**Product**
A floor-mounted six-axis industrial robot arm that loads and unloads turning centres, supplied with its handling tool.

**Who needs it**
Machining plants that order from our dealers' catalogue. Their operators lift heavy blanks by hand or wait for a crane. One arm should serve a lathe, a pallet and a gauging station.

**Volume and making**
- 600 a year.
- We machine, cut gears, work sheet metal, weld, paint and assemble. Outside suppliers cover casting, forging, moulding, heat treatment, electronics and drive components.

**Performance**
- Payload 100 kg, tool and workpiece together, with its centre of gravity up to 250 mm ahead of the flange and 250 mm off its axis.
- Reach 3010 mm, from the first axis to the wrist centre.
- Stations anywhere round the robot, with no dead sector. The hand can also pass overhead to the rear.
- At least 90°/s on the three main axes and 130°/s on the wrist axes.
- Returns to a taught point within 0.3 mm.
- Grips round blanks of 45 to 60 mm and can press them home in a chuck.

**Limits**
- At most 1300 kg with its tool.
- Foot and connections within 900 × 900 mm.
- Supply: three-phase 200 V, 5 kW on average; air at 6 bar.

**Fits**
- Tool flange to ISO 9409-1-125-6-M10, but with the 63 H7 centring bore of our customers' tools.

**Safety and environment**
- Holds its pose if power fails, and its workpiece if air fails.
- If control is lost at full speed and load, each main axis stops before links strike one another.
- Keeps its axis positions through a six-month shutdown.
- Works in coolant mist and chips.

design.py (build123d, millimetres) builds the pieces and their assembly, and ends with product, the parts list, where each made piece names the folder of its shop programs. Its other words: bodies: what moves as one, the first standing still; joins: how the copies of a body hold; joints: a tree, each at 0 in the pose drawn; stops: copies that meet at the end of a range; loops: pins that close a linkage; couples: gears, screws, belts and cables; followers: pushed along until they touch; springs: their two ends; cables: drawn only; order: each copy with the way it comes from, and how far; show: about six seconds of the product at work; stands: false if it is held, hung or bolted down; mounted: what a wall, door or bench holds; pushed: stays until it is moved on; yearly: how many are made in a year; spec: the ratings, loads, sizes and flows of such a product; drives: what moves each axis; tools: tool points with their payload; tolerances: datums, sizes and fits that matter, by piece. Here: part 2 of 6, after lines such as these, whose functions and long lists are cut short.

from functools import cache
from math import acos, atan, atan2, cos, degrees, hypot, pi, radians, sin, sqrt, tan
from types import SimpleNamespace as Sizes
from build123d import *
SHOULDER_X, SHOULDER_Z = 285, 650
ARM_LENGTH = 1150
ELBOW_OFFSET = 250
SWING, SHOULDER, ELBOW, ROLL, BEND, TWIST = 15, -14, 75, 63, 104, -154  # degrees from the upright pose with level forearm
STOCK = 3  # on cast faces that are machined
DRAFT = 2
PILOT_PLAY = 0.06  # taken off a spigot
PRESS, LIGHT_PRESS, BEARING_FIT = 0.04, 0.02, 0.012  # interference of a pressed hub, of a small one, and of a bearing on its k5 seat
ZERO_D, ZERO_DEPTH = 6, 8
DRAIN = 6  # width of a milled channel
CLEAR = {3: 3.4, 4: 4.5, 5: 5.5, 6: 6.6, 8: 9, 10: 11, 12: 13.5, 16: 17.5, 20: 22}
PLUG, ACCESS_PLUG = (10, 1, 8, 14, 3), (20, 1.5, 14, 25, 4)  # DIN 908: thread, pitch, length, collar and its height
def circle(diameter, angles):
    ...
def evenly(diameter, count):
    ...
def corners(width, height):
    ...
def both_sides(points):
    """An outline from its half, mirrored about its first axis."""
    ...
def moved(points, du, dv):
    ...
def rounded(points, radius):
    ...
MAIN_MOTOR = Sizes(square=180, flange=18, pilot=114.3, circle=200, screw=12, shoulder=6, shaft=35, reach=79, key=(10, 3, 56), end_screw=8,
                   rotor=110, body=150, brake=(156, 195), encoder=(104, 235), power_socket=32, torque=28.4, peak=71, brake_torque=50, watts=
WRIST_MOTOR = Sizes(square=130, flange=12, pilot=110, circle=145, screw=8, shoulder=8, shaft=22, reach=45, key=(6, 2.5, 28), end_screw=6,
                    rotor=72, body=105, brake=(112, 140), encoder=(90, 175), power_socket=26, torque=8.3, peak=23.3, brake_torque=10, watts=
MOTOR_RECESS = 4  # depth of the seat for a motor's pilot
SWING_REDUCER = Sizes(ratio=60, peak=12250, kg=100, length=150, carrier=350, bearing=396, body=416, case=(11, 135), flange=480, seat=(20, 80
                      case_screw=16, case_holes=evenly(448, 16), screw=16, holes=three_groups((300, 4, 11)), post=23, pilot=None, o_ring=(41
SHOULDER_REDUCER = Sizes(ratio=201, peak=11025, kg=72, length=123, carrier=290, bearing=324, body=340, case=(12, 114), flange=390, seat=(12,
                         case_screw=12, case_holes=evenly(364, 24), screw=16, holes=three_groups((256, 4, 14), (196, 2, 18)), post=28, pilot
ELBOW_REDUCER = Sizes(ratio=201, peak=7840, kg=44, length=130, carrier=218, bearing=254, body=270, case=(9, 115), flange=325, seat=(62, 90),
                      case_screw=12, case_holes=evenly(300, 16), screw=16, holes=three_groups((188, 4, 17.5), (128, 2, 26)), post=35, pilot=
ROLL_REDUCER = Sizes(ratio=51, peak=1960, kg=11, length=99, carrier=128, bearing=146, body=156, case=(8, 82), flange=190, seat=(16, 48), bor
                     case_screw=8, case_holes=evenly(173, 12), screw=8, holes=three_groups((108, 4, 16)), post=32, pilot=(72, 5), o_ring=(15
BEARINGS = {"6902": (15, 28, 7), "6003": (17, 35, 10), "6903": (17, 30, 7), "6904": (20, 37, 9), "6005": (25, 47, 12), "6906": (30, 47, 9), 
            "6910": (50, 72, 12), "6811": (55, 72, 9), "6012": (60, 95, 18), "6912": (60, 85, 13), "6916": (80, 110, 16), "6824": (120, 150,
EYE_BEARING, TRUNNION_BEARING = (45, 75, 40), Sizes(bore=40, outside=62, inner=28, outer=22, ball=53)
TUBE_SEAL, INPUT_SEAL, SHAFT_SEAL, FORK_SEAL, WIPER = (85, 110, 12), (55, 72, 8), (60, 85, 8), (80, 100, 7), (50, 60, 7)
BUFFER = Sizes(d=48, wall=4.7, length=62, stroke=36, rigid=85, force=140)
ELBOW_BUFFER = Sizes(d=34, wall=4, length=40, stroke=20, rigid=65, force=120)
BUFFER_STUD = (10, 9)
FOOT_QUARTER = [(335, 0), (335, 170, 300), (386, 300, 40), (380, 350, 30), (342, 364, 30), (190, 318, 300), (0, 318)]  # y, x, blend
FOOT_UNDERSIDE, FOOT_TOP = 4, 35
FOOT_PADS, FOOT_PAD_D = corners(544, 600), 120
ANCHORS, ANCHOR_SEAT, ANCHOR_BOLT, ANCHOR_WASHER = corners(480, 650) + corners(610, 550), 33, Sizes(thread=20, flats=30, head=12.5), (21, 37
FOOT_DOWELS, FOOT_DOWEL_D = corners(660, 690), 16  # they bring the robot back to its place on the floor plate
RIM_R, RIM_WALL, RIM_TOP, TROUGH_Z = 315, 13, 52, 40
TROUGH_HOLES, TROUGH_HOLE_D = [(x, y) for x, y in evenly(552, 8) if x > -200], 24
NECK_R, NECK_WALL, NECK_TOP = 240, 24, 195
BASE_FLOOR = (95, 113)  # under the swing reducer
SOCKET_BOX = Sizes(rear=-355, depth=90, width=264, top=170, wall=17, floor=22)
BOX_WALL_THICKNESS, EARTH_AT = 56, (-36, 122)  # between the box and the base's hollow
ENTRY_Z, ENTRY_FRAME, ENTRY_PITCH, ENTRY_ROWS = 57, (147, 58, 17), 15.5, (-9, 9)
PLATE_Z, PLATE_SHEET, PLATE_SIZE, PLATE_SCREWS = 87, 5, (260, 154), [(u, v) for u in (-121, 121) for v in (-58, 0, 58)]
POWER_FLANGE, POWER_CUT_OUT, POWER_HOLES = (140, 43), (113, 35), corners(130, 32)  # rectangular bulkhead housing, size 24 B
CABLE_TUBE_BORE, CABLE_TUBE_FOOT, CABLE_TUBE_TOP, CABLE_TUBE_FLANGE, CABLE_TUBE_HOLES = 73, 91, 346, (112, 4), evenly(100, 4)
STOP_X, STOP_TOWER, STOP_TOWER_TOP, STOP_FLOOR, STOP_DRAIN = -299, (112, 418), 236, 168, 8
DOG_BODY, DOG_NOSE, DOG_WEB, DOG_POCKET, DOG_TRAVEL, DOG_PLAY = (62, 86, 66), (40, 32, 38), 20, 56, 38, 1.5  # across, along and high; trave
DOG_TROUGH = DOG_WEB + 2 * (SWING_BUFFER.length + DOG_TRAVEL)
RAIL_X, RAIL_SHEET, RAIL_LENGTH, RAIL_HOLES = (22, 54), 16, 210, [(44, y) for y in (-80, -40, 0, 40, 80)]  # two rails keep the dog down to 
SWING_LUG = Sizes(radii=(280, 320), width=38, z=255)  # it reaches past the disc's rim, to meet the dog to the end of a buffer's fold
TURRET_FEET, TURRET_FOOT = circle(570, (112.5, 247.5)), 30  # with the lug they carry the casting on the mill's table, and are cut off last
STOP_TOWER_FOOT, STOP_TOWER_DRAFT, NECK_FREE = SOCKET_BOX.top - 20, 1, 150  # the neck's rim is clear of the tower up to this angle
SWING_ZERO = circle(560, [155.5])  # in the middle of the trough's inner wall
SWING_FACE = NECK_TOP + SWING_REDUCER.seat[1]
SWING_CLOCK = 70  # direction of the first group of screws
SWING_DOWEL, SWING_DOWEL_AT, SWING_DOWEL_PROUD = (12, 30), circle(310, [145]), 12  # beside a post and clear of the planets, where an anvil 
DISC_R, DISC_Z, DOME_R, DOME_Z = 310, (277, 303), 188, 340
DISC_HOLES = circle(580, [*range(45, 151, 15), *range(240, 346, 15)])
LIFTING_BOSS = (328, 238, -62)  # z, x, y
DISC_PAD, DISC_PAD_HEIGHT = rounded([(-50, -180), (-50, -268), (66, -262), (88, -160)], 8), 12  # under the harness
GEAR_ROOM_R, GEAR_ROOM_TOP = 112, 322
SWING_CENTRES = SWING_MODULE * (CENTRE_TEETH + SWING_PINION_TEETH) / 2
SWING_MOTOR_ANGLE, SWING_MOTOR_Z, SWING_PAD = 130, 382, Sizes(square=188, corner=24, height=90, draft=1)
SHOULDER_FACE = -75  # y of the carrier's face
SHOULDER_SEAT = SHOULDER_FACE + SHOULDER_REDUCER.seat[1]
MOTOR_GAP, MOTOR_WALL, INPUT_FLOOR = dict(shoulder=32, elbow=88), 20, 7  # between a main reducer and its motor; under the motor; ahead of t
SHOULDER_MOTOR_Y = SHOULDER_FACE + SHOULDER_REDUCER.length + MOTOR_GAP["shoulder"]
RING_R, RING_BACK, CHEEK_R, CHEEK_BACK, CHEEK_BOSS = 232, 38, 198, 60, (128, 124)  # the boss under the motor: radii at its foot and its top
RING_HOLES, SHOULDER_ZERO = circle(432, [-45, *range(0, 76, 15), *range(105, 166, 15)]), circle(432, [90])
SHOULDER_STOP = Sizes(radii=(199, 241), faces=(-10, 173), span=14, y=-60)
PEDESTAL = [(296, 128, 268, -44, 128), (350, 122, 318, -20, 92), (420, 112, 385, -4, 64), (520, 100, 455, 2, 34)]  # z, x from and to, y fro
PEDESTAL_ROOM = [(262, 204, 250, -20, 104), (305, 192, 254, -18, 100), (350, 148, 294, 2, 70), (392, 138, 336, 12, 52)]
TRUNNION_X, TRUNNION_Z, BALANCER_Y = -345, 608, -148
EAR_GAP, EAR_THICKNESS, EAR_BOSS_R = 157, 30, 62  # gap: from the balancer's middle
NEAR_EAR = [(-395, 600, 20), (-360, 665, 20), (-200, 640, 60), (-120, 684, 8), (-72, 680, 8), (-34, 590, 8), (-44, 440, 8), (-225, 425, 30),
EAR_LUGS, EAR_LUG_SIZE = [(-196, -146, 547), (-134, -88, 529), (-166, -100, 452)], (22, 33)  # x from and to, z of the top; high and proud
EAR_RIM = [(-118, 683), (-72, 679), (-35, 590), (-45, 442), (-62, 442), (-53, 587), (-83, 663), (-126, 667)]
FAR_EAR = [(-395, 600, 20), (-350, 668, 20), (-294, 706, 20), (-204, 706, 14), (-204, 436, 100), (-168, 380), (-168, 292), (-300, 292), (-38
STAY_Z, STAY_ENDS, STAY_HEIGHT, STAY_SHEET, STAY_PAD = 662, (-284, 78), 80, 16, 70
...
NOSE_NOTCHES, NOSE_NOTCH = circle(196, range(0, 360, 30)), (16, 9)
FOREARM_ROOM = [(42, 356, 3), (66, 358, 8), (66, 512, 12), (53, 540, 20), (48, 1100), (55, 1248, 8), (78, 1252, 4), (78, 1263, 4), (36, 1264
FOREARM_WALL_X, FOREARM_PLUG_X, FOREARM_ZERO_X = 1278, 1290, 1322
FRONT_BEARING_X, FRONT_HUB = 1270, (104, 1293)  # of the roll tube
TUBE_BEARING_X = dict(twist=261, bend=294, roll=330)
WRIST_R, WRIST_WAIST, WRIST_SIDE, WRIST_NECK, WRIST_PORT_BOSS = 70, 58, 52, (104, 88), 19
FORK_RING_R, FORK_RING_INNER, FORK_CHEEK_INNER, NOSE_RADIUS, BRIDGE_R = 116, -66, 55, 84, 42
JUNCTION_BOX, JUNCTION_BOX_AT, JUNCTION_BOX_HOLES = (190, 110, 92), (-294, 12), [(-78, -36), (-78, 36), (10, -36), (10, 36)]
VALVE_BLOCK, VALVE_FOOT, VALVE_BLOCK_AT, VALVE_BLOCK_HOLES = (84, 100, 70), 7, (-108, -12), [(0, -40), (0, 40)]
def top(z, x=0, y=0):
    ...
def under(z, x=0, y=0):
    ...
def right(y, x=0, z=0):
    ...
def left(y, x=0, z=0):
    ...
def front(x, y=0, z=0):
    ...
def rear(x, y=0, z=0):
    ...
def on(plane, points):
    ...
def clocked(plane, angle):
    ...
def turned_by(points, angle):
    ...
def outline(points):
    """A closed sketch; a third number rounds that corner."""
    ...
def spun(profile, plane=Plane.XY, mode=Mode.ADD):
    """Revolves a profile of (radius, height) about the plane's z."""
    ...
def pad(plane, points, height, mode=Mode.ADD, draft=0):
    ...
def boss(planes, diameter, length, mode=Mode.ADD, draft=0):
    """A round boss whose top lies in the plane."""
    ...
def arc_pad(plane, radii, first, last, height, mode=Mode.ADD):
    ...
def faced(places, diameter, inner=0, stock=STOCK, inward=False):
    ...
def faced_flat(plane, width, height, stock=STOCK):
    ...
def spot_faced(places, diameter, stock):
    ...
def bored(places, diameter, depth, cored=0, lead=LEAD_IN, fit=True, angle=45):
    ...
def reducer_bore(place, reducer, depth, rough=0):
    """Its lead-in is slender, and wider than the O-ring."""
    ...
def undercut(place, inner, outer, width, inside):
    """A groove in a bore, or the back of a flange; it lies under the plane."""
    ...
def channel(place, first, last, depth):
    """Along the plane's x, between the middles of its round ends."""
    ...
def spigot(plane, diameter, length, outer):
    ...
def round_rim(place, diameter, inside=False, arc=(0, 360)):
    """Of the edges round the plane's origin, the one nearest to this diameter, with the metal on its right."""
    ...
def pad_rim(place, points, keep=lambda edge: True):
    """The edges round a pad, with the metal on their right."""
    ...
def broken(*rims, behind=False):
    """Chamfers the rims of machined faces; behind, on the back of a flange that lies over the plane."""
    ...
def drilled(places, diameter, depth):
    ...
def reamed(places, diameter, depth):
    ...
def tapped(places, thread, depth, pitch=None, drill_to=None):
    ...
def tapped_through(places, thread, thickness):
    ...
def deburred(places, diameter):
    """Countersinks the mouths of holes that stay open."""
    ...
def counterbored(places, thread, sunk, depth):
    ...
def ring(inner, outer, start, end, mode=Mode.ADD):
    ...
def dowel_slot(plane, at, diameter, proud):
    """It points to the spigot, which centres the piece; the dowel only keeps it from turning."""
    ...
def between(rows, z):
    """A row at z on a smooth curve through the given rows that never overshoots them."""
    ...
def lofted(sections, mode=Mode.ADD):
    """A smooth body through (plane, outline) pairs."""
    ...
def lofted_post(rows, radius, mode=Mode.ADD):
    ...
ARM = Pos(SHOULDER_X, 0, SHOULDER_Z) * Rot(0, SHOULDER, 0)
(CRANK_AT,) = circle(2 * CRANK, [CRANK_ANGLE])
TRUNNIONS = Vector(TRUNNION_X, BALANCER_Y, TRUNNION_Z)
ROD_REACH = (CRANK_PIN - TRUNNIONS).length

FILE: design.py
PISTON_Z = ROD_REACH - EYE_SHANK - ROD_LENGTH
SPRING_FITTED = SPRING_SEAT - PISTON_Z

SWING_MOTOR = clocked(top(SWING_MOTOR_Z, *circle(2 * SWING_CENTRES, [SWING_MOTOR_ANGLE])[0]), SWING_MOTOR_ANGLE - 90)
SHOULDER_MOTOR = clocked(left(SHOULDER_MOTOR_Y, SHOULDER_X, SHOULDER_Z), 180)
ELBOW_MOTOR = left(ELBOW_MOTOR_Y)
WRIST_MOTORS = {axis: clocked(on(rear(MOTOR_FACE_X, 0, ELBOW_OFFSET), circle(2 * WRIST_CENTRES, [a]))[0], 90 * (axis == "twist")) for axis, a in MOTOR_ANGLES.items()}
SUPPORT_ANGLE = degrees(atan2(SUPPORT_HEAD[1] - CRANK_AT[1], SUPPORT_HEAD[0] - CRANK_AT[0]))
SUPPORT_LENGTH = hypot(SUPPORT_HEAD[1] - CRANK_AT[1], SUPPORT_HEAD[0] - CRANK_AT[0])
EAR_FACES = [right(BALANCER_Y - EAR_GAP - EAR_THICKNESS, TRUNNION_X, TRUNNION_Z), left(BALANCER_Y + EAR_GAP + EAR_THICKNESS, TRUNNION_X, TRUNNION_Z)]
SOCKET_FACE, ENTRY_SEAT = rear(SOCKET_BOX.rear, 0, PLATE_Z), rear(SOCKET_BOX.rear + SOCKET_BOX.depth, 0, ENTRY_Z)
EARTH_SEAT = clocked(rear(ENTRY_SEAT.origin.X - STOCK, *EARTH_AT), 180)
RAIL_SEATS, STAY_FACE = [clocked(top(STOP_TOWER_TOP, STOP_X), angle) for angle in (0, 180)], left(EAR_FACES[1].origin.Y, 0, STAY_Z)
RAIL_SCREWS = [hole for seat in RAIL_SEATS for hole in on(seat, RAIL_HOLES)]
STAY_PADS = on(STAY_FACE, [(STAY_ENDS[0] + STAY_PAD / 2, 0), (STAY_ENDS[1] - STAY_PAD / 2, 0)])


def buffer_seat(buffer, radius, y, angle, hand):
    """The buffer's face lies flat on the radius at this angle."""
    (u, v), (du, dv) = circle(2 * radius, [angle])[0], circle(2, [angle + 90 * hand])[0]
    return Plane((u, y, v), (0, 1, 0), (du, 0, dv)).offset(-buffer.length)


DOG_BUFFERS = [left(DOG_WEB / 2, 0, DOG_BODY[2] / 2), right(-DOG_WEB / 2, 0, DOG_BODY[2] / 2)]
SHOULDER_BUFFERS = [buffer_seat(BUFFER, SHOULDER_LUG.radius, SHOULDER_LUG.buffer_y, 90 + hand * SHOULDER_LUG.half, hand) for hand in (-1, 1)]
ELBOW_BUFFERS = [buffer_seat(ELBOW_BUFFER, sum(ELBOW_STOP.radii) / 2, ELBOW_STOP.buffer_y, a, hand) for a, hand in zip(ELBOW_STOP.faces, (-1, 1))]
AIR_CLIP_SEAT = clocked(right(-AIR_CLIP_R, 0, AIR_CLIP_X), 90)
BASE_PLUGS = [left(NECK_R + 7, 0, 124)]
TURRET_PLUGS = [top(DOME_Z, *circle(170, [320])[0]), left(CHEEK_BACK, SHOULDER_X, SHOULDER_Z + 140)]
ARM_PLUGS = [right(POCKET_FLOOR), right(HEAD_FLOOR - 6, 0, ARM_LENGTH)]
ELBOW_PLUGS = on(right(-GEAR_CASE_R - 4), CASE_PLUGS) + [left(ELBOW_HUB_BACK - 2, -116, 0)]
FOREARM_PLUGS = [front(ROLL_REDUCER.flange / 2 + 3, 0, FOREARM_PLUG_X), right(-ROLL_REDUCER.flange / 2 - 3, 0, FOREARM_PLUG_X)]
WRIST_PORTS = [top(WRIST_WAIST + 2, 0, 20), under(-WRIST_WAIST - 2, 0, 20)]
FORK_PLUGS = [top(NOSE_RADIUS - 1, 153), under(1 - NOSE_RADIUS, 153)]
ARM_NIPPLE, NOSE_NIPPLE, EYE_NIPPLE = right(POCKET_FLOOR, *circle(2 * HUB_NIPPLE[0], HUB_NIPPLE[1:])[0]), right(-NOSE_R - 3, 0, NOSE_Z - BUSH_GROOVE), front(EYE_R)
EYE_BOLT_SEAT = clocked(front(*EYE_BOLT_AT), 90)
BOX_GLANDS = [left(JUNCTION_BOX[1] / 2 + 15, 40, 44), *on(right(-JUNCTION_BOX[1] / 2 - 15), [(-60, 28), (-60, 56)])]  # harness, solenoids, pressure switch
VALVE_PORTS = on(front(VALVE_BLOCK[0] / 2 + 14, 0, 21), [(-24, 0), (-8, 0), (24, 0)]) + [left(VALVE_BLOCK[1] / 2 - 2, -26, 21)]  # pressure switch, close, open, air supply


# ================================================================ castings, as poured and as machined
def motor_seat(plane, motor, depth):
    bored(plane, motor.pilot, MOTOR_RECESS, cored=50)
    tapped(on(plane, evenly(motor.circle, 4)), motor.screw, depth)


def cored_behind(plane, gap):
    """Thins the wall under a main motor, but for a boss round each blind hole."""
    boss(plane.offset(-MOTOR_WALL), 224, gap - MOTOR_WALL, Mode.SUBTRACT)
    boss(on(plane.offset(-MOTOR_WALL), evenly(MAIN_MOTOR.circle, 4)), 32, gap - MOTOR_WALL - 3)


def input_seat(plane):
    """For a main motor in line with its reducer, with a lip seal on the input gear; what gets past that runs out under the motor's flange."""
    motor_seat(plane, MAIN_MOTOR, 20)
    bored(plane.offset(-MOTOR_RECESS), INPUT_SEAL[1], INPUT_SEAL[2] + 1, cored=50)
    channel(Plane(plane.origin, (0, 0, -1), plane.z_dir), MAIN_MOTOR.pilot / 2 - DRAIN, MAIN_MOTOR.square / 2 + DRAIN, MOTOR_RECESS)


def grease_port(places, depth, thread=12):
    tapped(places, PLUG[0], thread, PLUG[1], depth)


def buffer_threads(places):
    tapped(places, BUFFER_STUD[0], BUFFER_STUD[1] + 3)


def stop_tower(z):
    """The outline of the tower round the dog's trough, at this height."""
    less = (z - STOP_TOWER_FOOT) * tan(radians(STOP_TOWER_DRAFT))
    return rounded(corners(STOP_TOWER[0] - 1 - 2 * less, STOP_TOWER[1] - 2 * less), 6 - less)


@cache
def base_casting():
    half = FOOT_QUARTER[:-1] + [(-x, y, *r) for x, y, *r in FOOT_QUARTER[-2::-1]]
    bore, box = SWING_REDUCER.body / 2 - STOCK, SOCKET_BOX
    room = rounded([(y * (box.width / 2 - box.wall - 3), z) for y, z in ((-1, box.floor), (1, box.floor), (1, box.top - box.wall), (-1, box.top - box.wall))], 10)
    with BuildPart() as part:
        pad(clocked(top(FOOT_UNDERSIDE), 90), both_sides(half[1:-1]), FOOT_TOP - FOOT_UNDERSIDE, draft=DRAFT)
        fillet(part.faces().sort_by(Axis.Z)[-1].edges(), 5)
        boss(on(under(-STOCK), FOOT_PADS), FOOT_PAD_D, STOCK + FOOT_UNDERSIDE, draft=20)
        pad(top(FOOT_UNDERSIDE), rounded(moved(corners(180, box.width + 6), box.rear + 92, 0), 3), box.top - FOOT_UNDERSIDE, draft=1.1)
        spun([(0, 20), (RIM_R - 3, 20), (RIM_R - 3, FOOT_TOP - 6), (RIM_R - 5, RIM_TOP, 4), (RIM_R - 3 - RIM_WALL, RIM_TOP, 4), (RIM_R - 5 - RIM_WALL, TROUGH_Z, 4),
              (NECK_R + 3, TROUGH_Z, 10), (NECK_R, NECK_TOP + STOCK), (0, NECK_TOP + STOCK)])
        pad(front(box.rear - STOCK, 0, PLATE_Z), rounded(corners(box.width - 3, PLATE_SIZE[1] + 2), 4), 12 + STOCK)
        boss(BASE_PLUGS, 26, 12, draft=10)
        pad(top(STOP_TOWER_FOOT, STOP_X + 0.5), stop_tower(STOP_TOWER_FOOT), STOP_TOWER_TOP + STOCK - STOP_TOWER_FOOT, draft=STOP_TOWER_DRAFT)
        pad(top(box.top - 2, -NECK_R), rounded(corners(36, 180), 6), NECK_TOP - box.top - 2)  # joins the trough to the neck
        pad(top(STOP_FLOOR, STOP_X), rounded(corners(DOG_BODY[0] + 2 * DOG_PLAY, DOG_TROUGH), 5), 80, Mode.SUBTRACT)
        spun([(0, -5), (NECK_R - NECK_WALL + 3, -5), (NECK_R - NECK_WALL, BASE_FLOOR[0], 12), (70, BASE_FLOOR[0], 6),
              (62, BASE_FLOOR[0] - 10, 4), (0, BASE_FLOOR[0] - 10)], mode=Mode.SUBTRACT)
        spun([(0, 60), (TUBE_SEAL[0] / 2 - STOCK - 1, 60), (TUBE_SEAL[0] / 2 - STOCK, BASE_FLOOR[1] + STOCK),
              (58, BASE_FLOOR[1] + STOCK), (60, BASE_FLOOR[1]), (bore + 4, BASE_FLOOR[1], 8),
              (bore + 6, 165), (bore, 172), (bore, 210), (0, 210)], mode=Mode.SUBTRACT)
        pad(front(box.rear - 10), room, box.depth + 10 - STOCK, Mode.SUBTRACT)
        pad(front(box.rear, 0, ENTRY_Z), rounded(corners(*POWER_CUT_OUT), 4), box.depth + BOX_WALL_THICKNESS + 10, Mode.SUBTRACT)
    return part.part


def make_base():
    reducer = SWING_REDUCER
    with BuildPart() as part:
        add(base_casting())
        faced(on(under(0), FOOT_PADS), FOOT_PAD_D + 8)
        faced(top(NECK_TOP), 2 * NECK_R + 4, reducer.body - 12)
        reducer_bore(top(NECK_TOP), reducer, 62)
        faced(top(BASE_FLOOR[1]), 124, CABLE_TUBE_BORE - 4)
        bored(top(BASE_FLOOR[1]), TUBE_SEAL[0], BASE_FLOOR[1] - BASE_FLOOR[0] + 11, cored=TUBE_SEAL[0] - 2 * STOCK - 2)
        faced_flat(RAIL_SEATS[0], STOP_TOWER[0] + 6, STOP_TOWER[1] + 6)
        faced_flat(SOCKET_FACE, PLATE_SIZE[0] + 10, PLATE_SIZE[1] + 10)
        faced_flat(ENTRY_SEAT, ENTRY_FRAME[0] + 9, ENTRY_FRAME[1] + 6)
        spot_faced(on(top(ANCHOR_SEAT), ANCHORS), 42, FOOT_TOP - ANCHOR_SEAT)
        drilled(on(top(ANCHOR_SEAT), ANCHORS), CLEAR[20], FOOT_TOP)
        reamed(on(top(FOOT_TOP), FOOT_DOWELS), FOOT_DOWEL_D, FOOT_TOP)
        tapped_through(on(top(TROUGH_Z), TROUGH_HOLES), 10, TROUGH_Z)
        drilled(on(top(TROUGH_Z), TROUGH_HOLES), TROUGH_HOLE_D, 6)
        tapped(on(top(NECK_TOP), reducer.case_holes), reducer.case_screw, 28)
        tapped(on(SOCKET_FACE, PLATE_SCREWS), 6, 12)
        tapped(on(top(BASE_FLOOR[1]), CABLE_TUBE_HOLES), 5, 10)
        tapped(EARTH_SEAT, 6, 13)
        tapped(on(ENTRY_SEAT, POWER_HOLES), 5, 11)
        tapped(RAIL_SCREWS, 12, 27)
        drilled([side(y * STOP_TOWER[1] / 2, STOP_X, STOP_FLOOR + STOP_DRAIN / 2 - 1) for side, y in ((left, 1), (right, -1))], STOP_DRAIN, 24)  # coolant runs out of the trough
        reamed(on(top(STOP_TOWER_TOP), SWING_ZERO), ZERO_D, ZERO_DEPTH)
        grease_port(BASE_PLUGS, 45)
        broken(round_rim(top(NECK_TOP), 2 * NECK_R, arc=(-NECK_FREE, NECK_FREE)), pad_rim(top(STOP_TOWER_TOP, STOP_X + 0.5), stop_tower(STOP_TOWER_TOP)))
    return part.part


def swing_pad(height=0):
    """The outline of the pad under the swing motor, so far over its foot."""
    less = height * tan(radians(SWING_PAD.draft))
    return rounded(corners(SWING_PAD.square - 2 * less, SWING_PAD.square - 2 * less), SWING_PAD.corner - less)

@cache
def turret_casting():
    axis, reducer, stop, lug = left(0, SHOULDER_X, SHOULDER_Z), SHOULDER_REDUCER, SHOULDER_STOP, SWING_LUG
    face, underside = SHOULDER_SEAT - STOCK, SWING_FACE - 5 - STOCK
    with BuildPart() as part:
        spun([(0, underside + 5), (SWING_REDUCER.carrier / 2 - STOCK - 1, underside + 5), (SWING_REDUCER.carrier / 2 - STOCK, underside),
              (DOME_R, underside), (DOME_R + 10, DISC_Z[0]), (DISC_R, DISC_Z[0], 3), (DISC_R, DISC_Z[1], 5),
              (DOME_R + 8, DISC_Z[1], 12), (DOME_R, DOME_Z, 8), (0, DOME_Z)])
        pad(top(DISC_Z[0] + 2), turned_by(rounded([(290, -16), (342, -11), (342, 11), (290, 16)], 4), 17), 20)
        pad(top(lug.z, sum(lug.radii) / 2), rounded(corners(lug.radii[1] - lug.radii[0], lug.width), 2), DISC_Z[1] - 6 - lug.z)
        pad(top(DISC_Z[1] - 1), DISC_PAD, DISC_PAD_HEIGHT + 1, draft=10)
        boss(on(under(lug.z), TURRET_FEET), TURRET_FOOT, DISC_Z[0] + 1 - lug.z, draft=DRAFT)
        boss(top(*LIFTING_BOSS), 54, LIFTING_BOSS[0] - DISC_Z[1] + 2, draft=8)
        pad(SWING_MOTOR.offset(-SWING_PAD.height), swing_pad(), SWING_PAD.height + STOCK, draft=SWING_PAD.draft)
        spun([(0, face), (RING_R, face, 3), (RING_R, RING_BACK, 6), (CHEEK_R + 2, RING_BACK, 4), (CHEEK_R, CHEEK_BACK + STOCK), (CHEEK_BOSS[0], CHEEK_BACK + STOCK),
              (CHEEK_BOSS[1], SHOULDER_MOTOR_Y + STOCK), (0, SHOULDER_MOTOR_Y + STOCK)], axis)
        lofted_post(PEDESTAL, 14)
        for first in (stop.faces[0] - stop.span, stop.faces[1]):
            arc_pad(left(stop.y, SHOULDER_X, SHOULDER_Z), stop.radii, first, first + stop.span, 80)
        pad(left(face + 4, SHOULDER_X, SHOULDER_Z), rounded([(20, -222), (62, -215), (62, -262), (20, -262)], 4), 36)
        for ear, shape in zip(EAR_FACES, (NEAR_EAR, FAR_EAR)):
            pad(right(ear.origin.Y + (EAR_THICKNESS if ear.z_dir.Y < 0 else -STOCK)), shape, EAR_THICKNESS - STOCK)
            boss(ear.offset(STOCK), 2 * EAR_BOSS_R, EAR_THICKNESS + STOCK + 1, draft=DRAFT)
        near_ear, (high, proud) = right(EAR_FACES[0].origin.Y + STOCK + 2), EAR_LUG_SIZE
        for first, last, z in EAR_LUGS:
            pad(near_ear, rounded([(first, z - high), (last, z - high), (last, z), (first, z)], 6), proud + 2, draft=5)
        pad(near_ear, EAR_RIM, 10)
        for seat in STAY_PADS:
            pad(seat.offset(-EAR_THICKNESS + 1), STAY_PAD_OUTLINE, EAR_THICKNESS - 1 + STOCK)
        lofted_post(CRADLE, 14)
        pad(top(DISC_Z[1] - 2), PLINTH, DOME_Z - DISC_Z[1] + 2)
        pad(front(CROSS_RIB_X), CROSS_RIB, CROSS_RIB_THICKNESS)
        boss(top(*CLIP_POST).offset(STOCK), 26, CLIP_POST[0] + STOCK - DOME_Z, draft=DRAFT)
        spun([(0, 260), (GEAR_ROOM_R + 2, 260), (GEAR_ROOM_R, GEAR_ROOM_TOP, 5), (49, GEAR_ROOM_TOP), (49, DOME_Z - 8), (57, DOME_Z),
              (58, DOME_Z), (59, 400), (0, 400)], mode=Mode.SUBTRACT)
        lofted_post(PEDESTAL_ROOM, 12, Mode.SUBTRACT)
        boss(SWING_MOTOR.offset(10), SWING_PINION_WAY, 130, Mode.SUBTRACT)
        spun([(0, -20), (reducer.body / 2 - STOCK, -20), (reducer.body / 2 - STOCK, 44, 3),
              (148, CHEEK_BACK - 9, 5), (31, CHEEK_BACK - 9), (31, 90), (0, 90)], axis, Mode.SUBTRACT)
        cored_behind(SHOULDER_MOTOR, MOTOR_GAP["shoulder"])
    return part.part


def make_turret():
    swing, reducer = SWING_REDUCER, SHOULDER_REDUCER
    seat, back = right(SHOULDER_SEAT, SHOULDER_X, SHOULDER_Z), left(CHEEK_BACK, SHOULDER_X, SHOULDER_Z)
    screws = on(top(DOME_Z - 2), turned_by(swing.holes, SWING_CLOCK))
    with BuildPart() as part:
        add(turret_casting())
        faced(under(SWING_FACE - 5), 2 * DOME_R + 10, swing.carrier - 10)
        bored(under(SWING_FACE - 5), swing.carrier, 5, cored=2 * GEAR_ROOM_R)
        undercut(under(DOME_Z - TUBE_SEAL[2]), 96, TUBE_SEAL[1], TUBE_SEAL[2], inside=True)  # the seal comes from above, over a cast lead-in
        dowel_slot(under(SWING_FACE), turned_by(SWING_DOWEL_AT, SWING_CLOCK), SWING_DOWEL[0], SWING_DOWEL_PROUD)
        faced_flat(SWING_MOTOR, MAIN_MOTOR.square + 10, MAIN_MOTOR.square + 10)
        motor_seat(SWING_MOTOR, MAIN_MOTOR, 20)
        spot_faced(screws, 27, 46)
        drilled(screws, CLEAR[swing.screw], DOME_Z - SWING_FACE)
        tapped_through(on(top(DISC_Z[1]), DISC_HOLES), 10, DISC_Z[1] - DISC_Z[0])
        reamed(on(under(DISC_Z[0]), SWING_ZERO), ZERO_D, DISC_Z[1] - DISC_Z[0] + 1)
        faced(on(under(DISC_Z[0]), TURRET_FEET), TURRET_FOOT + 8, stock=DISC_Z[0] - SWING_LUG.z)
        tapped(top(*LIFTING_BOSS), 16, 28)
        faced(top(*CLIP_POST), 32)
        tapped(top(*CLIP_POST), 8, 16)
        faced(seat, reducer.flange + 4, reducer.body - 12)
        reducer_bore(seat, reducer, 46)
        reamed(on(seat.offset(STOCK), SHOULDER_ZERO), ZERO_D, RING_BACK - SHOULDER_SEAT + STOCK + 1)
        tapped(on(seat.offset(STOCK), RING_HOLES), 8, 50)
        faced(back, 2 * CHEEK_R + 4, 2 * CHEEK_BOSS[0])
        drilled(on(back, reducer.case_holes), CLEAR[reducer.case_screw], CHEEK_BACK - SHOULDER_SEAT + 1)
        faced(SHOULDER_MOTOR, 254, 56)
        input_seat(SHOULDER_MOTOR)
        for ear in EAR_FACES:
            faced(ear, 2 * EAR_BOSS_R + 4)
            bored(ear, TRUNNION_SHANK, EAR_THICKNESS + 2)
            tapped(on(ear, TRUNNION_HOLES), 8, 16)
        for stay_pad in STAY_PADS:
            faced_flat(stay_pad, STAY_PAD + 6, STAY_HEIGHT + 8)
        tapped_through(on(STAY_FACE, STAY_HOLES), 16, EAR_THICKNESS)
        grease_port(TURRET_PLUGS, 20)
        for face in (seat.offset(STOCK), left(RING_BACK, SHOULDER_X, SHOULDER_Z)):
            deburred(on(face, RING_HOLES[1:]), 8)  # the first runs out in the pedestal
            deburred(on(face, SHOULDER_ZERO), ZERO_D)
        deburred(on(top(DISC_Z[1]), DISC_HOLES) + on(under(DISC_Z[0]), DISC_HOLES), 10)
        broken(round_rim(back, 2 * CHEEK_R), round_rim(SHOULDER_MOTOR, 2 * CHEEK_BOSS[1]), *[round_rim(ear, 2 * EAR_BOSS_R) for ear in EAR_FACES],
               pad_rim(SWING_MOTOR, swing_pad(SWING_PAD.height), lambda edge: SWING_MOTOR.to_local_coords(edge.center()).Y > -1),  # its inner side lies behind the ring
               *[pad_rim(stay_pad, STAY_PAD_OUTLINE) for stay_pad in STAY_PADS])
    return part.part


def arm_section(z, wall=0):
    _, back, edge, nose, heel, side, crease, inner = between(ARM_ROWS, z)
    points = [(back + wall, side + wall), (edge - 0.4 * wall, side + wall), (nose - wall, crease + 0.4 * wall), (nose - wall, inner - wall), (heel + wall, inner - wall)]
    return top(z), rounded(points, ARM_EDGE - wall / 3)


def arm_dish(wall=0):
    trunnions = ((ARM * Rot(0, ARM_DISH.lean - SHOULDER, 0)).inverse() * Pos(TRUNNIONS)).position
    rod = Vector(CRANK_AT[0], BALANCER_Y, CRANK_AT[1]) - trunnions
    barrel, neck = BARREL_R + ARM_DISH.gap + wall, ROD_D / 2 + ARM_DISH.gap + wall
    cone, end = ARM_DISH.cone + wall / 2, rod.length - EYE_SHANK
    spun([(0, 0), (barrel, 0), (barrel, cone, ARM_DISH.blend + wall), (neck, cone + barrel - neck), (neck, end), (0, end)], Plane(trunnions, (0, 1, 0), rod), Mode.SUBTRACT)


@cache
def arm_hollow():
    with BuildPart() as hollow:
        lofted([arm_section(ARM_HOLLOW[0] + (ARM_HOLLOW[1] - ARM_HOLLOW[0]) * k / 14, ARM_WALL) for k in range(15)])
        pad(right(0), ARM_ARCH, 300, Mode.SUBTRACT)
        arm_dish(ARM_WALL)
        pad(right(ARM_POCKET_Y + ARM_WALL), moved(ARM_POCKET_BACK, -ARM_DISH_TIE, 0), ARM_POCKET_BACK_HEIGHT + ARM_WALL, Mode.SUBTRACT)
        pad(right(LUG_FOOT_Y[1]), moved(LUG_FOOT, -ARM_DISH_TIE, 0), LUG_FOOT_Y[1] - LUG_FOOT_Y[0], Mode.SUBTRACT)
    return hollow.part


@cache
def lower_arm_casting():
    first, last = ARM_ROWS[0][0], ARM_ROWS[-1][0]
    head, hollow = left(0, 0, ARM_LENGTH), arm_hollow()
    with BuildPart() as part:
        lofted([arm_section(first + (last - first) * k / 18) for k in range(19)])
        arm_dish()
        fillet(part.edges(Select.NEW), ARM_DISH.rim)
        spun([(0, HUB_BACK), (HUB_R, HUB_BACK, 4), (HUB_R - 2, -184, 20), (140, -232), (0, -232)], left(0))
        spun([(0, HEAD_Y[0] - STOCK), (HEAD_R - 6, HEAD_Y[0] - STOCK), (HEAD_R - 2, HEAD_Y[0] + 2), (HEAD_R + 1, HEAD_Y[1], 4), (0, HEAD_Y[1])], head)
        add(hollow, mode=Mode.SUBTRACT)
        boss(right(SUPPORT_SEAT - 10, *SUPPORT_HEAD), SUPPORT_HEAD_D + 20, 46)
        spun([(0, POCKET_FLOOR - STOCK), (POCKET_R, POCKET_FLOOR - STOCK, 14), (POCKET_R + 3, -300), (0, -300)], left(0), Mode.SUBTRACT)
        pad(front(-300), HUB_SLOPE, 600, Mode.SUBTRACT)
        pad(right(ROD_WAY_Y[0]), ROD_WAY, ROD_WAY_Y[0] - ROD_WAY_Y[1], Mode.SUBTRACT)
        pad(right(ROD_WAY_Y[1]), [(-260, HOOD_END), (-60, HOOD_END), *ROD_WAY[3:]], 100, Mode.SUBTRACT)
        spun([(0, HEAD_FLOOR - 6 - STOCK), (34, HEAD_FLOOR - 6 - STOCK), (42, HEAD_FLOOR - STOCK), (HEAD_RECESS_R - 4, HEAD_FLOOR - STOCK, 6),
              (HEAD_RECESS_R + 3, -330), (0, -330)], head, Mode.SUBTRACT)
        spun([(0, ELBOW_FACE + 5), (ELBOW_REDUCER.body / 2 + 4, ELBOW_FACE + 5, 3), (ELBOW_REDUCER.body / 2 + 6, -200), (0, -200)], head, Mode.SUBTRACT)
        with BuildSketch(right(-250, *ARM_WINDOW[:2])):
            SlotOverall(*ARM_WINDOW[2:], rotation=94)
        extrude(amount=60, mode=Mode.SUBTRACT)
        boss(right(-330, *ARM_PORT[:2]), ARM_PORT[2], 45, Mode.SUBTRACT)
        pad(right(ARM_POCKET_Y + ARM_WALL), ARM_POCKET_BACK, ARM_POCKET_BACK_HEIGHT)
        pad(right(ARM_POCKET_Y), ARM_POCKET, 50, Mode.SUBTRACT)
        pad(right(ARM_BAND_Y + 14), ARM_BAND, 14)
        boss(right(ARM_LUG_Y, *ARM_LUG[:2]), ARM_LUG[2], 24)
        arm_dish()  # it runs on through the hub's hood and behind the side lug
        for x, z in CORE_WINDOWS:
            boss(left(between(ARM_ROWS, z)[-1] + 25, x, z), 70, 60, Mode.SUBTRACT)
        pad(right(LUG_FOOT_Y[1]), LUG_FOOT, LUG_FOOT_Y[1] - LUG_FOOT_Y[0])
        flanks = [seat.from_local_coords((0, v * SHOULDER_LUG.depth / 2)) for seat in SHOULDER_BUFFERS for v in (-1, 1)]
        pad(right(SHOULDER_LUG.y), [(p.X, p.Z) for p in flanks], SHOULDER_LUG.y - LUG_FOOT_Y[1] + 1)
        arc_pad(left(-222, 0, ARM_LENGTH), ELBOW_LUG.radii, 270 - ELBOW_LUG.half, 270 + ELBOW_LUG.half, ELBOW_LUG.y + 222)
        pad(left(ELBOW_LUG_FOOT_Y[0], 0, ARM_LENGTH - sum(ELBOW_LUG.radii) / 2), ELBOW_LUG_FOOT, ELBOW_LUG_FOOT_Y[1] - ELBOW_LUG_FOOT_Y[0])
        boss(on(right(SHELF_Y - STOCK, 0, SHELF_Z), SHELF_HOLES), 28, 22)
        pad(right(HEAD_Y[0] + 12, *CLAMP_PAD[:2]), CLAMP_PAD_OUTLINE, 12 + STOCK)
        boss(right(HEAD_Y[0], *CLAMP_HOLE), 26, 22)
        pad(front(PLATE_PAD_X - 12), PLATE_PAD, 12)
    return part.part


ARM_RIM_HOLES = on(left(HUB_BACK), HUB_RIM_HOLES) + on(right(HEAD_Y[0] - STOCK, 0, ARM_LENGTH), HEAD_RIM_HOLES)
ARM_JACK_HOLES = on(right(POCKET_FLOOR - STOCK), HUB_JACK_HOLES) + on(right(HEAD_FLOOR - STOCK, 0, ARM_LENGTH), HEAD_JACK_HOLES)


def make_lower_arm():
    hub, head = right(POCKET_FLOOR), right(HEAD_FLOOR, 0, ARM_LENGTH)
    hub_screws, head_screws = on(hub, turned_by(SHOULDER_REDUCER.holes, SHOULDER_CLOCK)), on(head, turned_by(ELBOW_REDUCER.holes, ELBOW_CLOCK))
    pin, support = right(PIN_SEAT, *CRANK_AT), clocked(right(SUPPORT_SEAT, *SUPPORT_HEAD), SUPPORT_ANGLE)
    pads = on(right(SHELF_Y, 0, SHELF_Z), SHELF_HOLES) + [right(HEAD_Y[0], *CLAMP_HOLE)]
    with BuildPart() as part:
        add(lower_arm_casting())
        bored(left(HUB_BACK), SHOULDER_REDUCER.carrier, HUB_BACK - SHOULDER_FACE)
        bored(left(ELBOW_FACE + 5, 0, ARM_LENGTH), ELBOW_REDUCER.carrier, 5)
        faced(right(HEAD_Y[0], 0, ARM_LENGTH), 2 * HEAD_R + 2, 2 * HEAD_RECESS_R - 6)
        spot_faced(hub_screws + head_screws, 27, 8)
        spot_faced(ARM_PLUGS, ARM_PLUG_SEAT, STOCK + 1)
        spot_faced(ARM_NIPPLE, 20, STOCK + 1)
        faced(pin, PIN_FLANGE[0] + 1, stock=PIN_SEAT - POCKET_FLOOR + STOCK)
        bored(pin, PIN_SPIGOT[0], PIN_SPIGOT[1] + 1)
        tapped_through(on(pin, PIN_SCREWS), 12, SHOULDER_FACE - PIN_SEAT)
        buffer_threads(SHOULDER_BUFFERS)
        bored(support.offset(24), SUPPORT_HEAD_D + 4, 24, lead=0, fit=False)
        bored(support, SUPPORT_SPIGOT[0], SUPPORT_SPIGOT[1] + 1)
        faced(pads[:-1], 32)
        faced_flat(right(HEAD_Y[0], *CLAMP_PAD[:2]), CLAMP_PAD[2] + 6, CLAMP_PAD[3] + 6)
        drilled(hub_screws, CLEAR[16], SHOULDER_FACE - POCKET_FLOOR + 1)
        drilled(head_screws, CLEAR[16], ELBOW_FACE - HEAD_FLOOR + 1)
        tapped(ARM_PLUGS, ACCESS_PLUG[0], 18, ACCESS_PLUG[1], 46)
        tapped(on(support, SUPPORT_SCREWS), 12, 24)
        tapped(pads, 8, 16)
        grease_port(ARM_NIPPLE, SHOULDER_FACE - POCKET_FLOOR)
        reamed(on(left(SHOULDER_LUG.y), SHOULDER_ZERO) + on(left(ELBOW_LUG.y, 0, ARM_LENGTH), ELBOW_ZERO), ZERO_D, ZERO_DEPTH)
        tapped(ARM_RIM_HOLES, 10, 20, drill_to=76)
        tapped_through(ARM_JACK_HOLES, 10, ELBOW_FACE - HEAD_FLOOR + 8)
        broken(round_rim(right(HEAD_Y[0], 0, ARM_LENGTH), 2 * HEAD_RECESS_R, inside=True), pad_rim(right(HEAD_Y[0], *CLAMP_PAD[:2]), CLAMP_PAD_OUTLINE),
               round_rim(right(POCKET_FLOOR - STOCK, *CRANK_AT), PIN_FLANGE[0], inside=True), *[round_rim(plug.offset(STOCK), ARM_PLUG_SEAT, inside=True) for plug in ARM_PLUGS])
    return part.part


@cache
def pin_support_casting():
    """x runs from the crank pin to the head; z points out from the arm, from the head's seat."""
    inner, outer = SUPPORT_SEAT - SUPPORT_BOSS[1], SUPPORT_SEAT - SUPPORT_BOSS[0]
    head, high = top(SUPPORT_THICKNESS + STOCK, SUPPORT_LENGTH), SUPPORT_THICKNESS + SUPPORT_SPIGOT[1] + 2 * STOCK
    with BuildPart() as part:
        extrude(right(0, SUPPORT_LENGTH, head.origin.Z - high / 2).location * outline(corners(2 * SUPPORT_HEAD_D, high)), SUPPORT_HEAD_D, both=True, taper=1.5)
        boss(head.offset(1), SUPPORT_HEAD_D, high + 2, Mode.INTERSECT)
        spun([(0, inner - STOCK), (SUPPORT_BOSS_R + 2, inner - STOCK), (SUPPORT_BOSS_R, outer + 6, 3), (38, outer + 6, 2), (36, outer + 2), (0, outer + 2)])
        side = [(40, inner + 4), (110, -32, 60), (SUPPORT_LENGTH - 62, 2, 30), (SUPPORT_LENGTH - 30, 2),
                (SUPPORT_LENGTH - 30, 17), (SUPPORT_LENGTH - 70, 17, 80), (40, outer + 2)]
        extrude(right(0).location * outline(side), SUPPORT_WIDTH / 2, both=True, taper=DRAFT)
        boss(under(inner - STOCK), PIN_D - 2 * STOCK, 32, Mode.SUBTRACT)
    return part.part


def make_pin_support():
    inner = under(SUPPORT_SEAT - SUPPORT_BOSS[1])
    with BuildPart() as part:
        add(pin_support_casting())
        faced(inner, 2 * SUPPORT_BOSS_R + 8)
        bored(inner, PIN_D, 32)
        faced(under(-SUPPORT_SPIGOT[1], SUPPORT_LENGTH), SUPPORT_HEAD_D + 4)
        spigot(under(-SUPPORT_SPIGOT[1], SUPPORT_LENGTH), SUPPORT_SPIGOT[0] - PILOT_PLAY, SUPPORT_SPIGOT[1], SUPPORT_HEAD_D + 4)
        faced(top(SUPPORT_THICKNESS, SUPPORT_LENGTH), SUPPORT_HEAD_D + 10)
        counterbored(on(top(SUPPORT_THICKNESS, SUPPORT_LENGTH), SUPPORT_SCREWS), 12, SUPPORT_SUNK, SUPPORT_THICKNESS)
    return part.part


TRUNNION_SEATS = [right(-TRUNNION_FACE), left(TRUNNION_FACE)]


@cache
def balancer_housing_casting():
    with BuildPart() as part:
        spun([(0, SHELL_REAR - STOCK), (SHELL_R, SHELL_REAR - STOCK), (SHELL_R, COLLAR_Z[0] + 8),
              (BARREL_R, COLLAR_Z[0] + 10), (BARREL_R, SPRING_SEAT + 14, 14), (90, NOSE_Z - 26, 20),
              (NOSE_R + 2, NOSE_Z - 20, 6), (NOSE_R, NOSE_Z + STOCK), (0, NOSE_Z + STOCK)])
        with BuildSketch(Plane.YZ):
            with Locations((0, sum(COLLAR_Z) / 2)):
                Rectangle(2 * SHELL_R + 8, COLLAR_Z[1] - COLLAR_Z[0] + 5)
        extrude(amount=BARREL_R + 1, both=True, taper=1.2)
        fillet(part.edges().filter_by(Plane.YZ).filter_by(lambda edge: abs(edge.center().X) > BARREL_R and abs(edge.center().Y) > SHELL_R - 5), 10)
        boss([p.offset(STOCK) for p in TRUNNION_SEATS], 104, 36, draft=8)
        boss(NOSE_NIPPLE, 16, 8, draft=10)
        spun([(0, SHELL_REAR - 10), (SHELL_BORE_R, SHELL_REAR - 10), (SHELL_BORE_R, SPRING_SEAT, 3),
              (BUSH_D / 2 - STOCK, SPRING_SEAT), (BUSH_D / 2 - STOCK, 400), (0, 400)], mode=Mode.SUBTRACT)
        boss([p.offset(STOCK) for p in TRUNNION_SEATS], TRUNNION_BEARING.ball, 40, Mode.SUBTRACT)
    return part.part


def make_balancer_housing():
    with BuildPart() as part:
        add(balancer_housing_casting())
        faced(under(SHELL_REAR), 2 * SHELL_R + 4, 2 * SHELL_BORE_R - 4)
        tapped(on(under(SHELL_REAR), LID_HOLES), 10, 22)
        faced(top(NOSE_Z), 2 * NOSE_R + 4, BUSH_D - 10)
        bored(top(NOSE_Z), BUSH_D, NOSE_Z - SPRING_SEAT + 1, cored=BUSH_D - 2 * STOCK)
        faced(TRUNNION_SEATS, 110)
        bored(TRUNNION_SEATS, TRUNNION_BEARING.outside - LIGHT_PRESS, TRUNNION_BEARING.outer, cored=TRUNNION_BEARING.ball)
        grease_port(NOSE_NIPPLE, NOSE_R - BUSH_D / 2 + 6)
        drilled(on(top(COLLAR_Z[1] + 1), COLLAR_HOLES), 9, COLLAR_Z[1] - COLLAR_Z[0] + 3)
    return part.part


@cache
def balancer_lid_casting():
    hole = LID_CAP[0] / 2 - STOCK
    with BuildPart() as part:
        spun([(hole, 6), (46, 6), (56, 11, 10), (110, 11, 6), (116, -STOCK), (SHELL_R, -STOCK), (SHELL_R - 1, LID_THICKNESS + STOCK),
              (LID_CROWN_R, LID_THICKNESS + STOCK), (118, LID_TOP, 4), (hole, LID_TOP)])
    return part.part


def make_balancer_lid():
    with BuildPart() as part:
        add(balancer_lid_casting())
        faced(under(0), 2 * SHELL_R + 4, 220)
        faced(top(LID_THICKNESS), 2 * SHELL_R + 4, 2 * LID_CROWN_R)
        broken(round_rim(top(LID_THICKNESS), 2 * SHELL_R))
        drilled(on(top(LID_THICKNESS), LID_HOLES), CLEAR[10], LID_THICKNESS + 1)
        bored(top(LID_TOP), LID_CAP[0], LID_CAP[1], cored=LID_CAP[0] - 2 * STOCK)
        tapped(on(top(LID_TOP), LID_JACK_HOLES), ACCESS_PLUG[0], 18, ACCESS_PLUG[1])
    return part.part

@cache
def piston_casting():
    """The springs bear on z = 0, round its hub."""
    hub = INNER_SPRING.outer / 2 - INNER_SPRING.wire - 2
    with BuildPart() as part:
        spun([(12, -PISTON_THICKNESS - STOCK), (42, -PISTON_THICKNESS - STOCK), (50, 2 - PISTON_THICKNESS, 10), (PISTON_R, PISTON_RIM),
              (PISTON_R - 0.6, 0, 2), (hub, 0, 2), (hub - 2, 10, 2), (24, 10), (22, STOCK), (12, STOCK)])
    return part.part


def make_piston():
    with BuildPart() as part:
        add(piston_casting())
        faced(under(-PISTON_THICKNESS), 100, 20)
        bored(top(10), ROD_D + 2, 10, cored=24, lead=0, fit=False)
        bored(top(0), ROD_THREAD + 0.5, PISTON_THICKNESS + 1, cored=24, lead=0, fit=False)
    return part.part


@cache
def rod_eye_casting():
    with BuildPart() as part:
        with BuildSketch():
            Circle(EYE_R)
            Rectangle(EYE_SHANK + STOCK, EYE_NECK, align=(Align.MAX, Align.CENTER))
            fillet(vertices().group_by(Axis.X)[1], 30)
        extrude(amount=EYE_WIDTH / 2 - 1, both=True, taper=DRAFT)
        fillet(part.edges().filter_by(Plane.XY).filter_by(lambda edge: edge.center().X > 2 - EYE_SHANK and abs(edge.center().Z) > 1), 3)
        boss([top(EYE_WIDTH / 2 + STOCK), under(-EYE_WIDTH / 2 - STOCK)], 2 * EYE_R - 14, 6, draft=15)
        ring(0, EYE_BEARING[1] - 12, -EYE_WIDTH, EYE_WIDTH, Mode.SUBTRACT)
    return part.part


def make_rod_eye():
    with BuildPart() as part:
        add(rod_eye_casting())
        faced([top(EYE_WIDTH / 2), under(-EYE_WIDTH / 2)], 2 * EYE_R - 6, EYE_BEARING[1] - 16)
        bored(top(EYE_WIDTH / 2), EYE_BEARING[1] - LIGHT_PRESS, (EYE_WIDTH + EYE_BEARING[2]) / 2, cored=EYE_BEARING[1] - 12)
        bored(under(-EYE_WIDTH / 2), EYE_BEARING[1] - 7, 5, cored=EYE_BEARING[1] - 12, lead=0, fit=False)
        grease_port(EYE_NIPPLE, EYE_R - EYE_BEARING[1] / 2 + 2)
        faced(rear(-EYE_SHANK), 78)
        tapped(rear(-EYE_SHANK), ROD_THREAD, ROD_END + 4, ROD_THREAD_PITCH, ROD_END + 10)
    return part.part


FOREARM_AXIS = front(0, 0, ELBOW_OFFSET)
JOURNAL_AXIS = front(0, WRIST_MOTORS["roll"].origin.Y, WRIST_MOTORS["roll"].origin.Z)


def lobes(wall, start, mode):
    """Room or wall round each of the three pinions."""
    for axis, motor in WRIST_MOTORS.items():
        radius, end = PINION_ROOMS[axis][0] / 2 + wall, PINION_ROOMS[axis][1] + wall
        spun([(0, start), (radius, start), (radius, end, radius / 6), (0, end)], front(0, motor.origin.Y, motor.origin.Z), mode)


@cache
def elbow_housing_casting():
    reducer, face, floor, back = ELBOW_REDUCER, ELBOW_SEAT - STOCK, ELBOW_HUB_BACK - 19, ELBOW_MOTOR_Y + STOCK
    with BuildPart() as part:
        spun([(0, face), (ELBOW_FLANGE_R, face, 3), (ELBOW_FLANGE_R, ELBOW_FLANGE_BACK, 4), (ELBOW_HUB_R + 1, ELBOW_FLANGE_BACK, 3),
              (ELBOW_HUB_R, -122, 8), (146, -112, 8), (140, ELBOW_HUB_BACK), (0, ELBOW_HUB_BACK)], left(0))
        pad(right(back), MOTOR_NECK_OUTLINE, back - ELBOW_HUB_BACK + 1)
        pad(right(GUSSET_Y[0]), GUSSET, GUSSET_Y[0] - GUSSET_Y[1])
        pad(right(BEAM_Y[0]), BEAM, BEAM_Y[0] - BEAM_Y[1])
        pad(top(ELBOW_RIB_Z[0]), ELBOW_RIB, ELBOW_RIB_Z[1] - ELBOW_RIB_Z[0])
        pad(right(STRUT_Y[0]), STRUT, STRUT_Y[0] - STRUT_Y[1])
        arc_pad(left(ELBOW_STOP.y), ELBOW_STOP.radii, ELBOW_STOP.faces[0] + ELBOW_STOP.short, ELBOW_STOP.faces[1] - ELBOW_STOP.short, ELBOW_STOP.height)
        for seat in ELBOW_BUFFERS:
            pad(seat.offset(-14), moved(corners(ELBOW_STOP.height, ELBOW_BUFFER.d), ELBOW_STOP.y + ELBOW_STOP.height / 2 - ELBOW_STOP.buffer_y, 0), 14)
        spun([(0, MOTOR_FACE_X + 2), (GEAR_CASE_R + 2, MOTOR_FACE_X + 2), (GEAR_CASE_R, CASE_FRONT + STOCK), (0, CASE_FRONT + STOCK)], FOREARM_AXIS)
        for motor in WRIST_MOTORS.values():
            pad(motor.offset(-4), rounded(corners(WRIST_MOTOR_PAD, WRIST_MOTOR_PAD), 10), 4 + STOCK)
            pad(motor.offset(MOTOR_FACE_X - GEAR_ROOM_X[0]), rounded(corners(WRIST_MOTOR.square + 10, WRIST_MOTOR.square + 10), 16), GEAR_ROOM_X[0] - MOTOR_FACE_X - 2)
        pad(front(MOTOR_FACE_X + 3), [(-150, 215), (-110, 215), (-110, 50), (-60, 100), (-60, 250), (-120, 318), (-150, 318)], 17)
        lobes(10, MOTOR_FACE_X + 5, Mode.ADD)
        boss(EYE_BOLT_SEAT.offset(STOCK), EYE_BOLT.collar + 4, 40, draft=DRAFT)
        pad(front(BRACKET_X - 22), [(-122, 76, 8), (-66, 76, 8), (-20, 140), (-122, 170)], 22 + STOCK)
        boss(on(top(VALVE_PLATE_Z + STOCK), VALVE_BOSSES), CASE_BOSS_D, 45, draft=DRAFT)
        boss([p.offset(STOCK) for p in ELBOW_PLUGS[:2]], CASE_BOSS_D, 26, draft=5)
        spun([(0, -170), (reducer.body / 2 - STOCK, -170), (reducer.body / 2 - STOCK, -132), (128, -128), (127, -117, 3), (112, floor, 6), (MOTOR_NECK_BORE / 2, floor, 8),
              (MOTOR_NECK_BORE / 2, ELBOW_MOTOR_Y - MOTOR_WALL, 6), (31, ELBOW_MOTOR_Y - MOTOR_WALL), (31, back + 5), (0, back + 5)], left(0), Mode.SUBTRACT)
        spun([(0, GEAR_ROOM_X[0]), (82, GEAR_ROOM_X[0], 6), (82, GEAR_ROOM_X[1], 6), (FOREARM_SPIGOT[0] / 2 - STOCK, GEAR_ROOM_X[1]),
              (FOREARM_SPIGOT[0] / 2 - STOCK, 350), (0, 350)], FOREARM_AXIS, Mode.SUBTRACT)
        lobes(0, MOTOR_FACE_X - 10, Mode.SUBTRACT)
        boss(JOURNAL_AXIS.offset(CASE_FRONT), 38, CASE_FRONT - PINION_ROOMS["roll"][1])
        spun([(0, 310), (19, 310), (11, 315), (11, 350), (0, 350)], JOURNAL_AXIS, Mode.SUBTRACT)
        boss(right(STRUT_Y[1], *HARNESS_WINDOW[:2]), HARNESS_WINDOW[2], 84, Mode.SUBTRACT)
    return part.part


def make_elbow_housing():
    reducer, seat, mouth = ELBOW_REDUCER, right(ELBOW_SEAT), FOREARM_AXIS.offset(CASE_FRONT)
    bosses = on(top(VALVE_PLATE_Z), VALVE_BOSSES)
    with BuildPart() as part:
        add(elbow_housing_casting())
        faced(seat, reducer.flange + 4, reducer.body - 12)
        reducer_bore(seat, reducer, 27)
        reamed(on(seat.offset(STOCK), ELBOW_ZERO), ZERO_D, ELBOW_FLANGE_BACK - ELBOW_SEAT + STOCK + 1)
        tapped(on(seat, reducer.case_holes), reducer.case_screw, 25)
        tapped(on(seat.offset(STOCK), ELBOW_FLANGE_HOLES), 8, 30)
        faced_flat(ELBOW_MOTOR, MOTOR_NECK + 4, MOTOR_NECK + 4)
        spot_faced(ELBOW_PLUGS[2], 20, 2)
        input_seat(ELBOW_MOTOR)
        for motor in WRIST_MOTORS.values():
            faced_flat(motor, WRIST_MOTOR_PAD + 3, WRIST_MOTOR_PAD + 3)
            motor_seat(motor, WRIST_MOTOR, 15)
        faced(mouth, 2 * GEAR_CASE_R + 4, FOREARM_SPIGOT[0] - 12)
        bored(mouth, FOREARM_SPIGOT[0], CASE_FRONT - GEAR_ROOM_X[1] + 1, cored=FOREARM_SPIGOT[0] - 2 * STOCK)
        bored(JOURNAL_AXIS.offset(CASE_FRONT), BEARINGS["6902"][1], CASE_FRONT - PINION_ROOMS["roll"][1] + 1, cored=22)
        tapped(on(mouth, FOREARM_HOLES), 10, 28)
        drilled(on(mouth, CASE_CLAMP_HOLES), 10, CASE_FRONT - MOTOR_FACE_X)
        reamed(on(mouth, FOREARM_DOWEL_AT), FOREARM_DOWEL[0], FOREARM_DOWEL[1] - FOREARM_DOWEL_PROUD)
        faced(EYE_BOLT_SEAT, EYE_BOLT.collar + 8)
        tapped(EYE_BOLT_SEAT, EYE_BOLT.thread, 24)
        faced_flat(front(BRACKET_X, -92, BRACKET_Z - 2), 70, 70)
        tapped(on(front(BRACKET_X), BRACKET_SCREWS), 8, 17)
        faced(bosses, 28)
        tapped(bosses, 8, 19)
        faced(ELBOW_PLUGS[:2], 28)
        grease_port(ELBOW_PLUGS[0], 52)
        grease_port(ELBOW_PLUGS[1], 40)
        grease_port(ELBOW_PLUGS[2], 28)
        buffer_threads(ELBOW_BUFFERS)
        for face in (seat.offset(STOCK), left(ELBOW_FLANGE_BACK)):
            deburred(on(face, ELBOW_FLANGE_HOLES), 8)
            deburred(on(face, ELBOW_ZERO), ZERO_D)
        broken(round_rim(mouth, 2 * GEAR_CASE_R), round_rim(EYE_BOLT_SEAT, EYE_BOLT.collar), pad_rim(ELBOW_MOTOR, MOTOR_NECK_OUTLINE),
               round_rim(seat.offset(STOCK), reducer.flange, inside=True, arc=(ELBOW_STOP.faces[1], 360)), *[round_rim(place, CASE_BOSS_D) for place in bosses + ELBOW_PLUGS[:2]])
    return part.part


FOREARM_REAR = CASE_FRONT - FOREARM_SPIGOT[1]
FOREARM_SCREW_SEAT = CASE_FRONT + FOREARM_FLANGE[1]
NOSE_LUG_BACK = FOREARM_FRONT + STOCK - NOSE_LUG[2]
FLANGE_CLAMPS, NOSE_CLAMPS = on(under(CASE_FRONT), FOREARM_JACK_HOLES), on(top(FOREARM_FRONT + STOCK), NOSE_LUG_HOLES)


@cache
def forearm_casting():
    """z runs along the forearm, from the elbow."""
    nose, bearing = ROLL_REDUCER.body / 2 - STOCK, BEARINGS["6012"][1] / 2 - STOCK
    with BuildPart() as part:
        spun([(bearing, FOREARM_REAR - STOCK), (FOREARM_SPIGOT[0] / 2 + STOCK, FOREARM_REAR - STOCK),
              (FOREARM_SPIGOT[0] / 2 + STOCK, CASE_FRONT - STOCK - 1), (FOREARM_FLANGE[0] / 2, CASE_FRONT - STOCK + 1),
              (FOREARM_FLANGE[0] / 2, FOREARM_SCREW_SEAT + STOCK - 1), *FOREARM_SKIN, (ROLL_REDUCER.flange / 2, FOREARM_FRONT + STOCK),
              (nose, FOREARM_FRONT + STOCK), (nose, FOREARM_FRONT - 38),
              (72, FOREARM_FRONT - 44), (70, FOREARM_WALL_X, 6), (FRONT_HUB[0] / 2 + 1, FOREARM_WALL_X, 4), (FRONT_HUB[0] / 2, FRONT_HUB[1]), (36, FRONT_HUB[1]),
              *FOREARM_ROOM[::-1], (42, 348), (bearing, 347)])
        boss(FOREARM_PLUGS, 26, 12, draft=10)
        boss(AIR_CLIP_SEAT, 24, 12, draft=10)
        wide, reach, thick = NOSE_LUG
        lugs = front(0, 0, NOSE_LUG_BACK + thick / 2).location * outline(corners(2 * reach, thick))
        extrude(lugs, wide / 2, both=True, taper=1.2)
        boss(top(FOREARM_FRONT + STOCK + 1), 2 * nose, thick + 2, Mode.SUBTRACT)
    return part.part


def make_forearm():
    reducer, (_, seat, width) = ROLL_REDUCER, BEARINGS["6012"]
    with BuildPart() as part:
        add(forearm_casting())
        faced(under(FOREARM_REAR), FOREARM_SPIGOT[0] + 10, seat - 12)
        spigot(under(FOREARM_REAR), FOREARM_SPIGOT[0] - PILOT_PLAY, FOREARM_SPIGOT[1], FOREARM_FLANGE[0] + 4)
        bored(under(FOREARM_REAR), seat - LIGHT_PRESS, TUBE_BEARING_X["roll"] + width - FOREARM_REAR, cored=seat - 2 * STOCK - 6)
        undercut(under(FOREARM_SCREW_SEAT), 168, FOREARM_FLANGE[0] + 2, STOCK + 1, inside=False)
        dowel_slot(under(CASE_FRONT), FOREARM_DOWEL_AT, FOREARM_DOWEL[0], FOREARM_DOWEL_PROUD)
        drilled(on(under(CASE_FRONT), FOREARM_HOLES), CLEAR[10], FOREARM_FLANGE[1] + STOCK + 1)
        tapped_through(FLANGE_CLAMPS, 6, FOREARM_FLANGE[1])
        tapped(AIR_CLIP_SEAT, 8, 16)
        tapped(on(under(FOREARM_REAR), RETAINER_HOLES), 5, 11)
        drilled(NOSE_CLAMPS, CLEAR[8], NOSE_LUG[2] + 1)
        faced(top(NOSE_LUG_BACK - 1), round(hypot(NOSE_LUG[0], 2 * NOSE_LUG[1])) + 4, reducer.flange + 0.2, NOSE_LUG[2] + 1, inward=True)
        faced(top(FOREARM_FRONT), reducer.flange + 4, reducer.body - 12)
        reducer_bore(top(FOREARM_FRONT), reducer, 36)
        bored(top(FRONT_HUB[1]), SHAFT_SEAL[1], FRONT_HUB[1] - FRONT_BEARING_X + 2, cored=70)
        spot_faced(on(top(FOREARM_FRONT - NOSE_NOTCH[1]), NOSE_NOTCHES), *NOSE_NOTCH)
        reamed(left(reducer.flange / 2, 0, FOREARM_ZERO_X), ZERO_D, ZERO_DEPTH)
        tapped(on(top(FOREARM_FRONT), reducer.case_holes), reducer.case_screw, 21)
        grease_port(FOREARM_PLUGS, 30)
        broken(round_rim(under(CASE_FRONT), FOREARM_FLANGE[0]), round_rim(top(FOREARM_FRONT), reducer.flange))
        broken(round_rim(under(FOREARM_SCREW_SEAT), FOREARM_FLANGE[0]), behind=True)
    return part.part
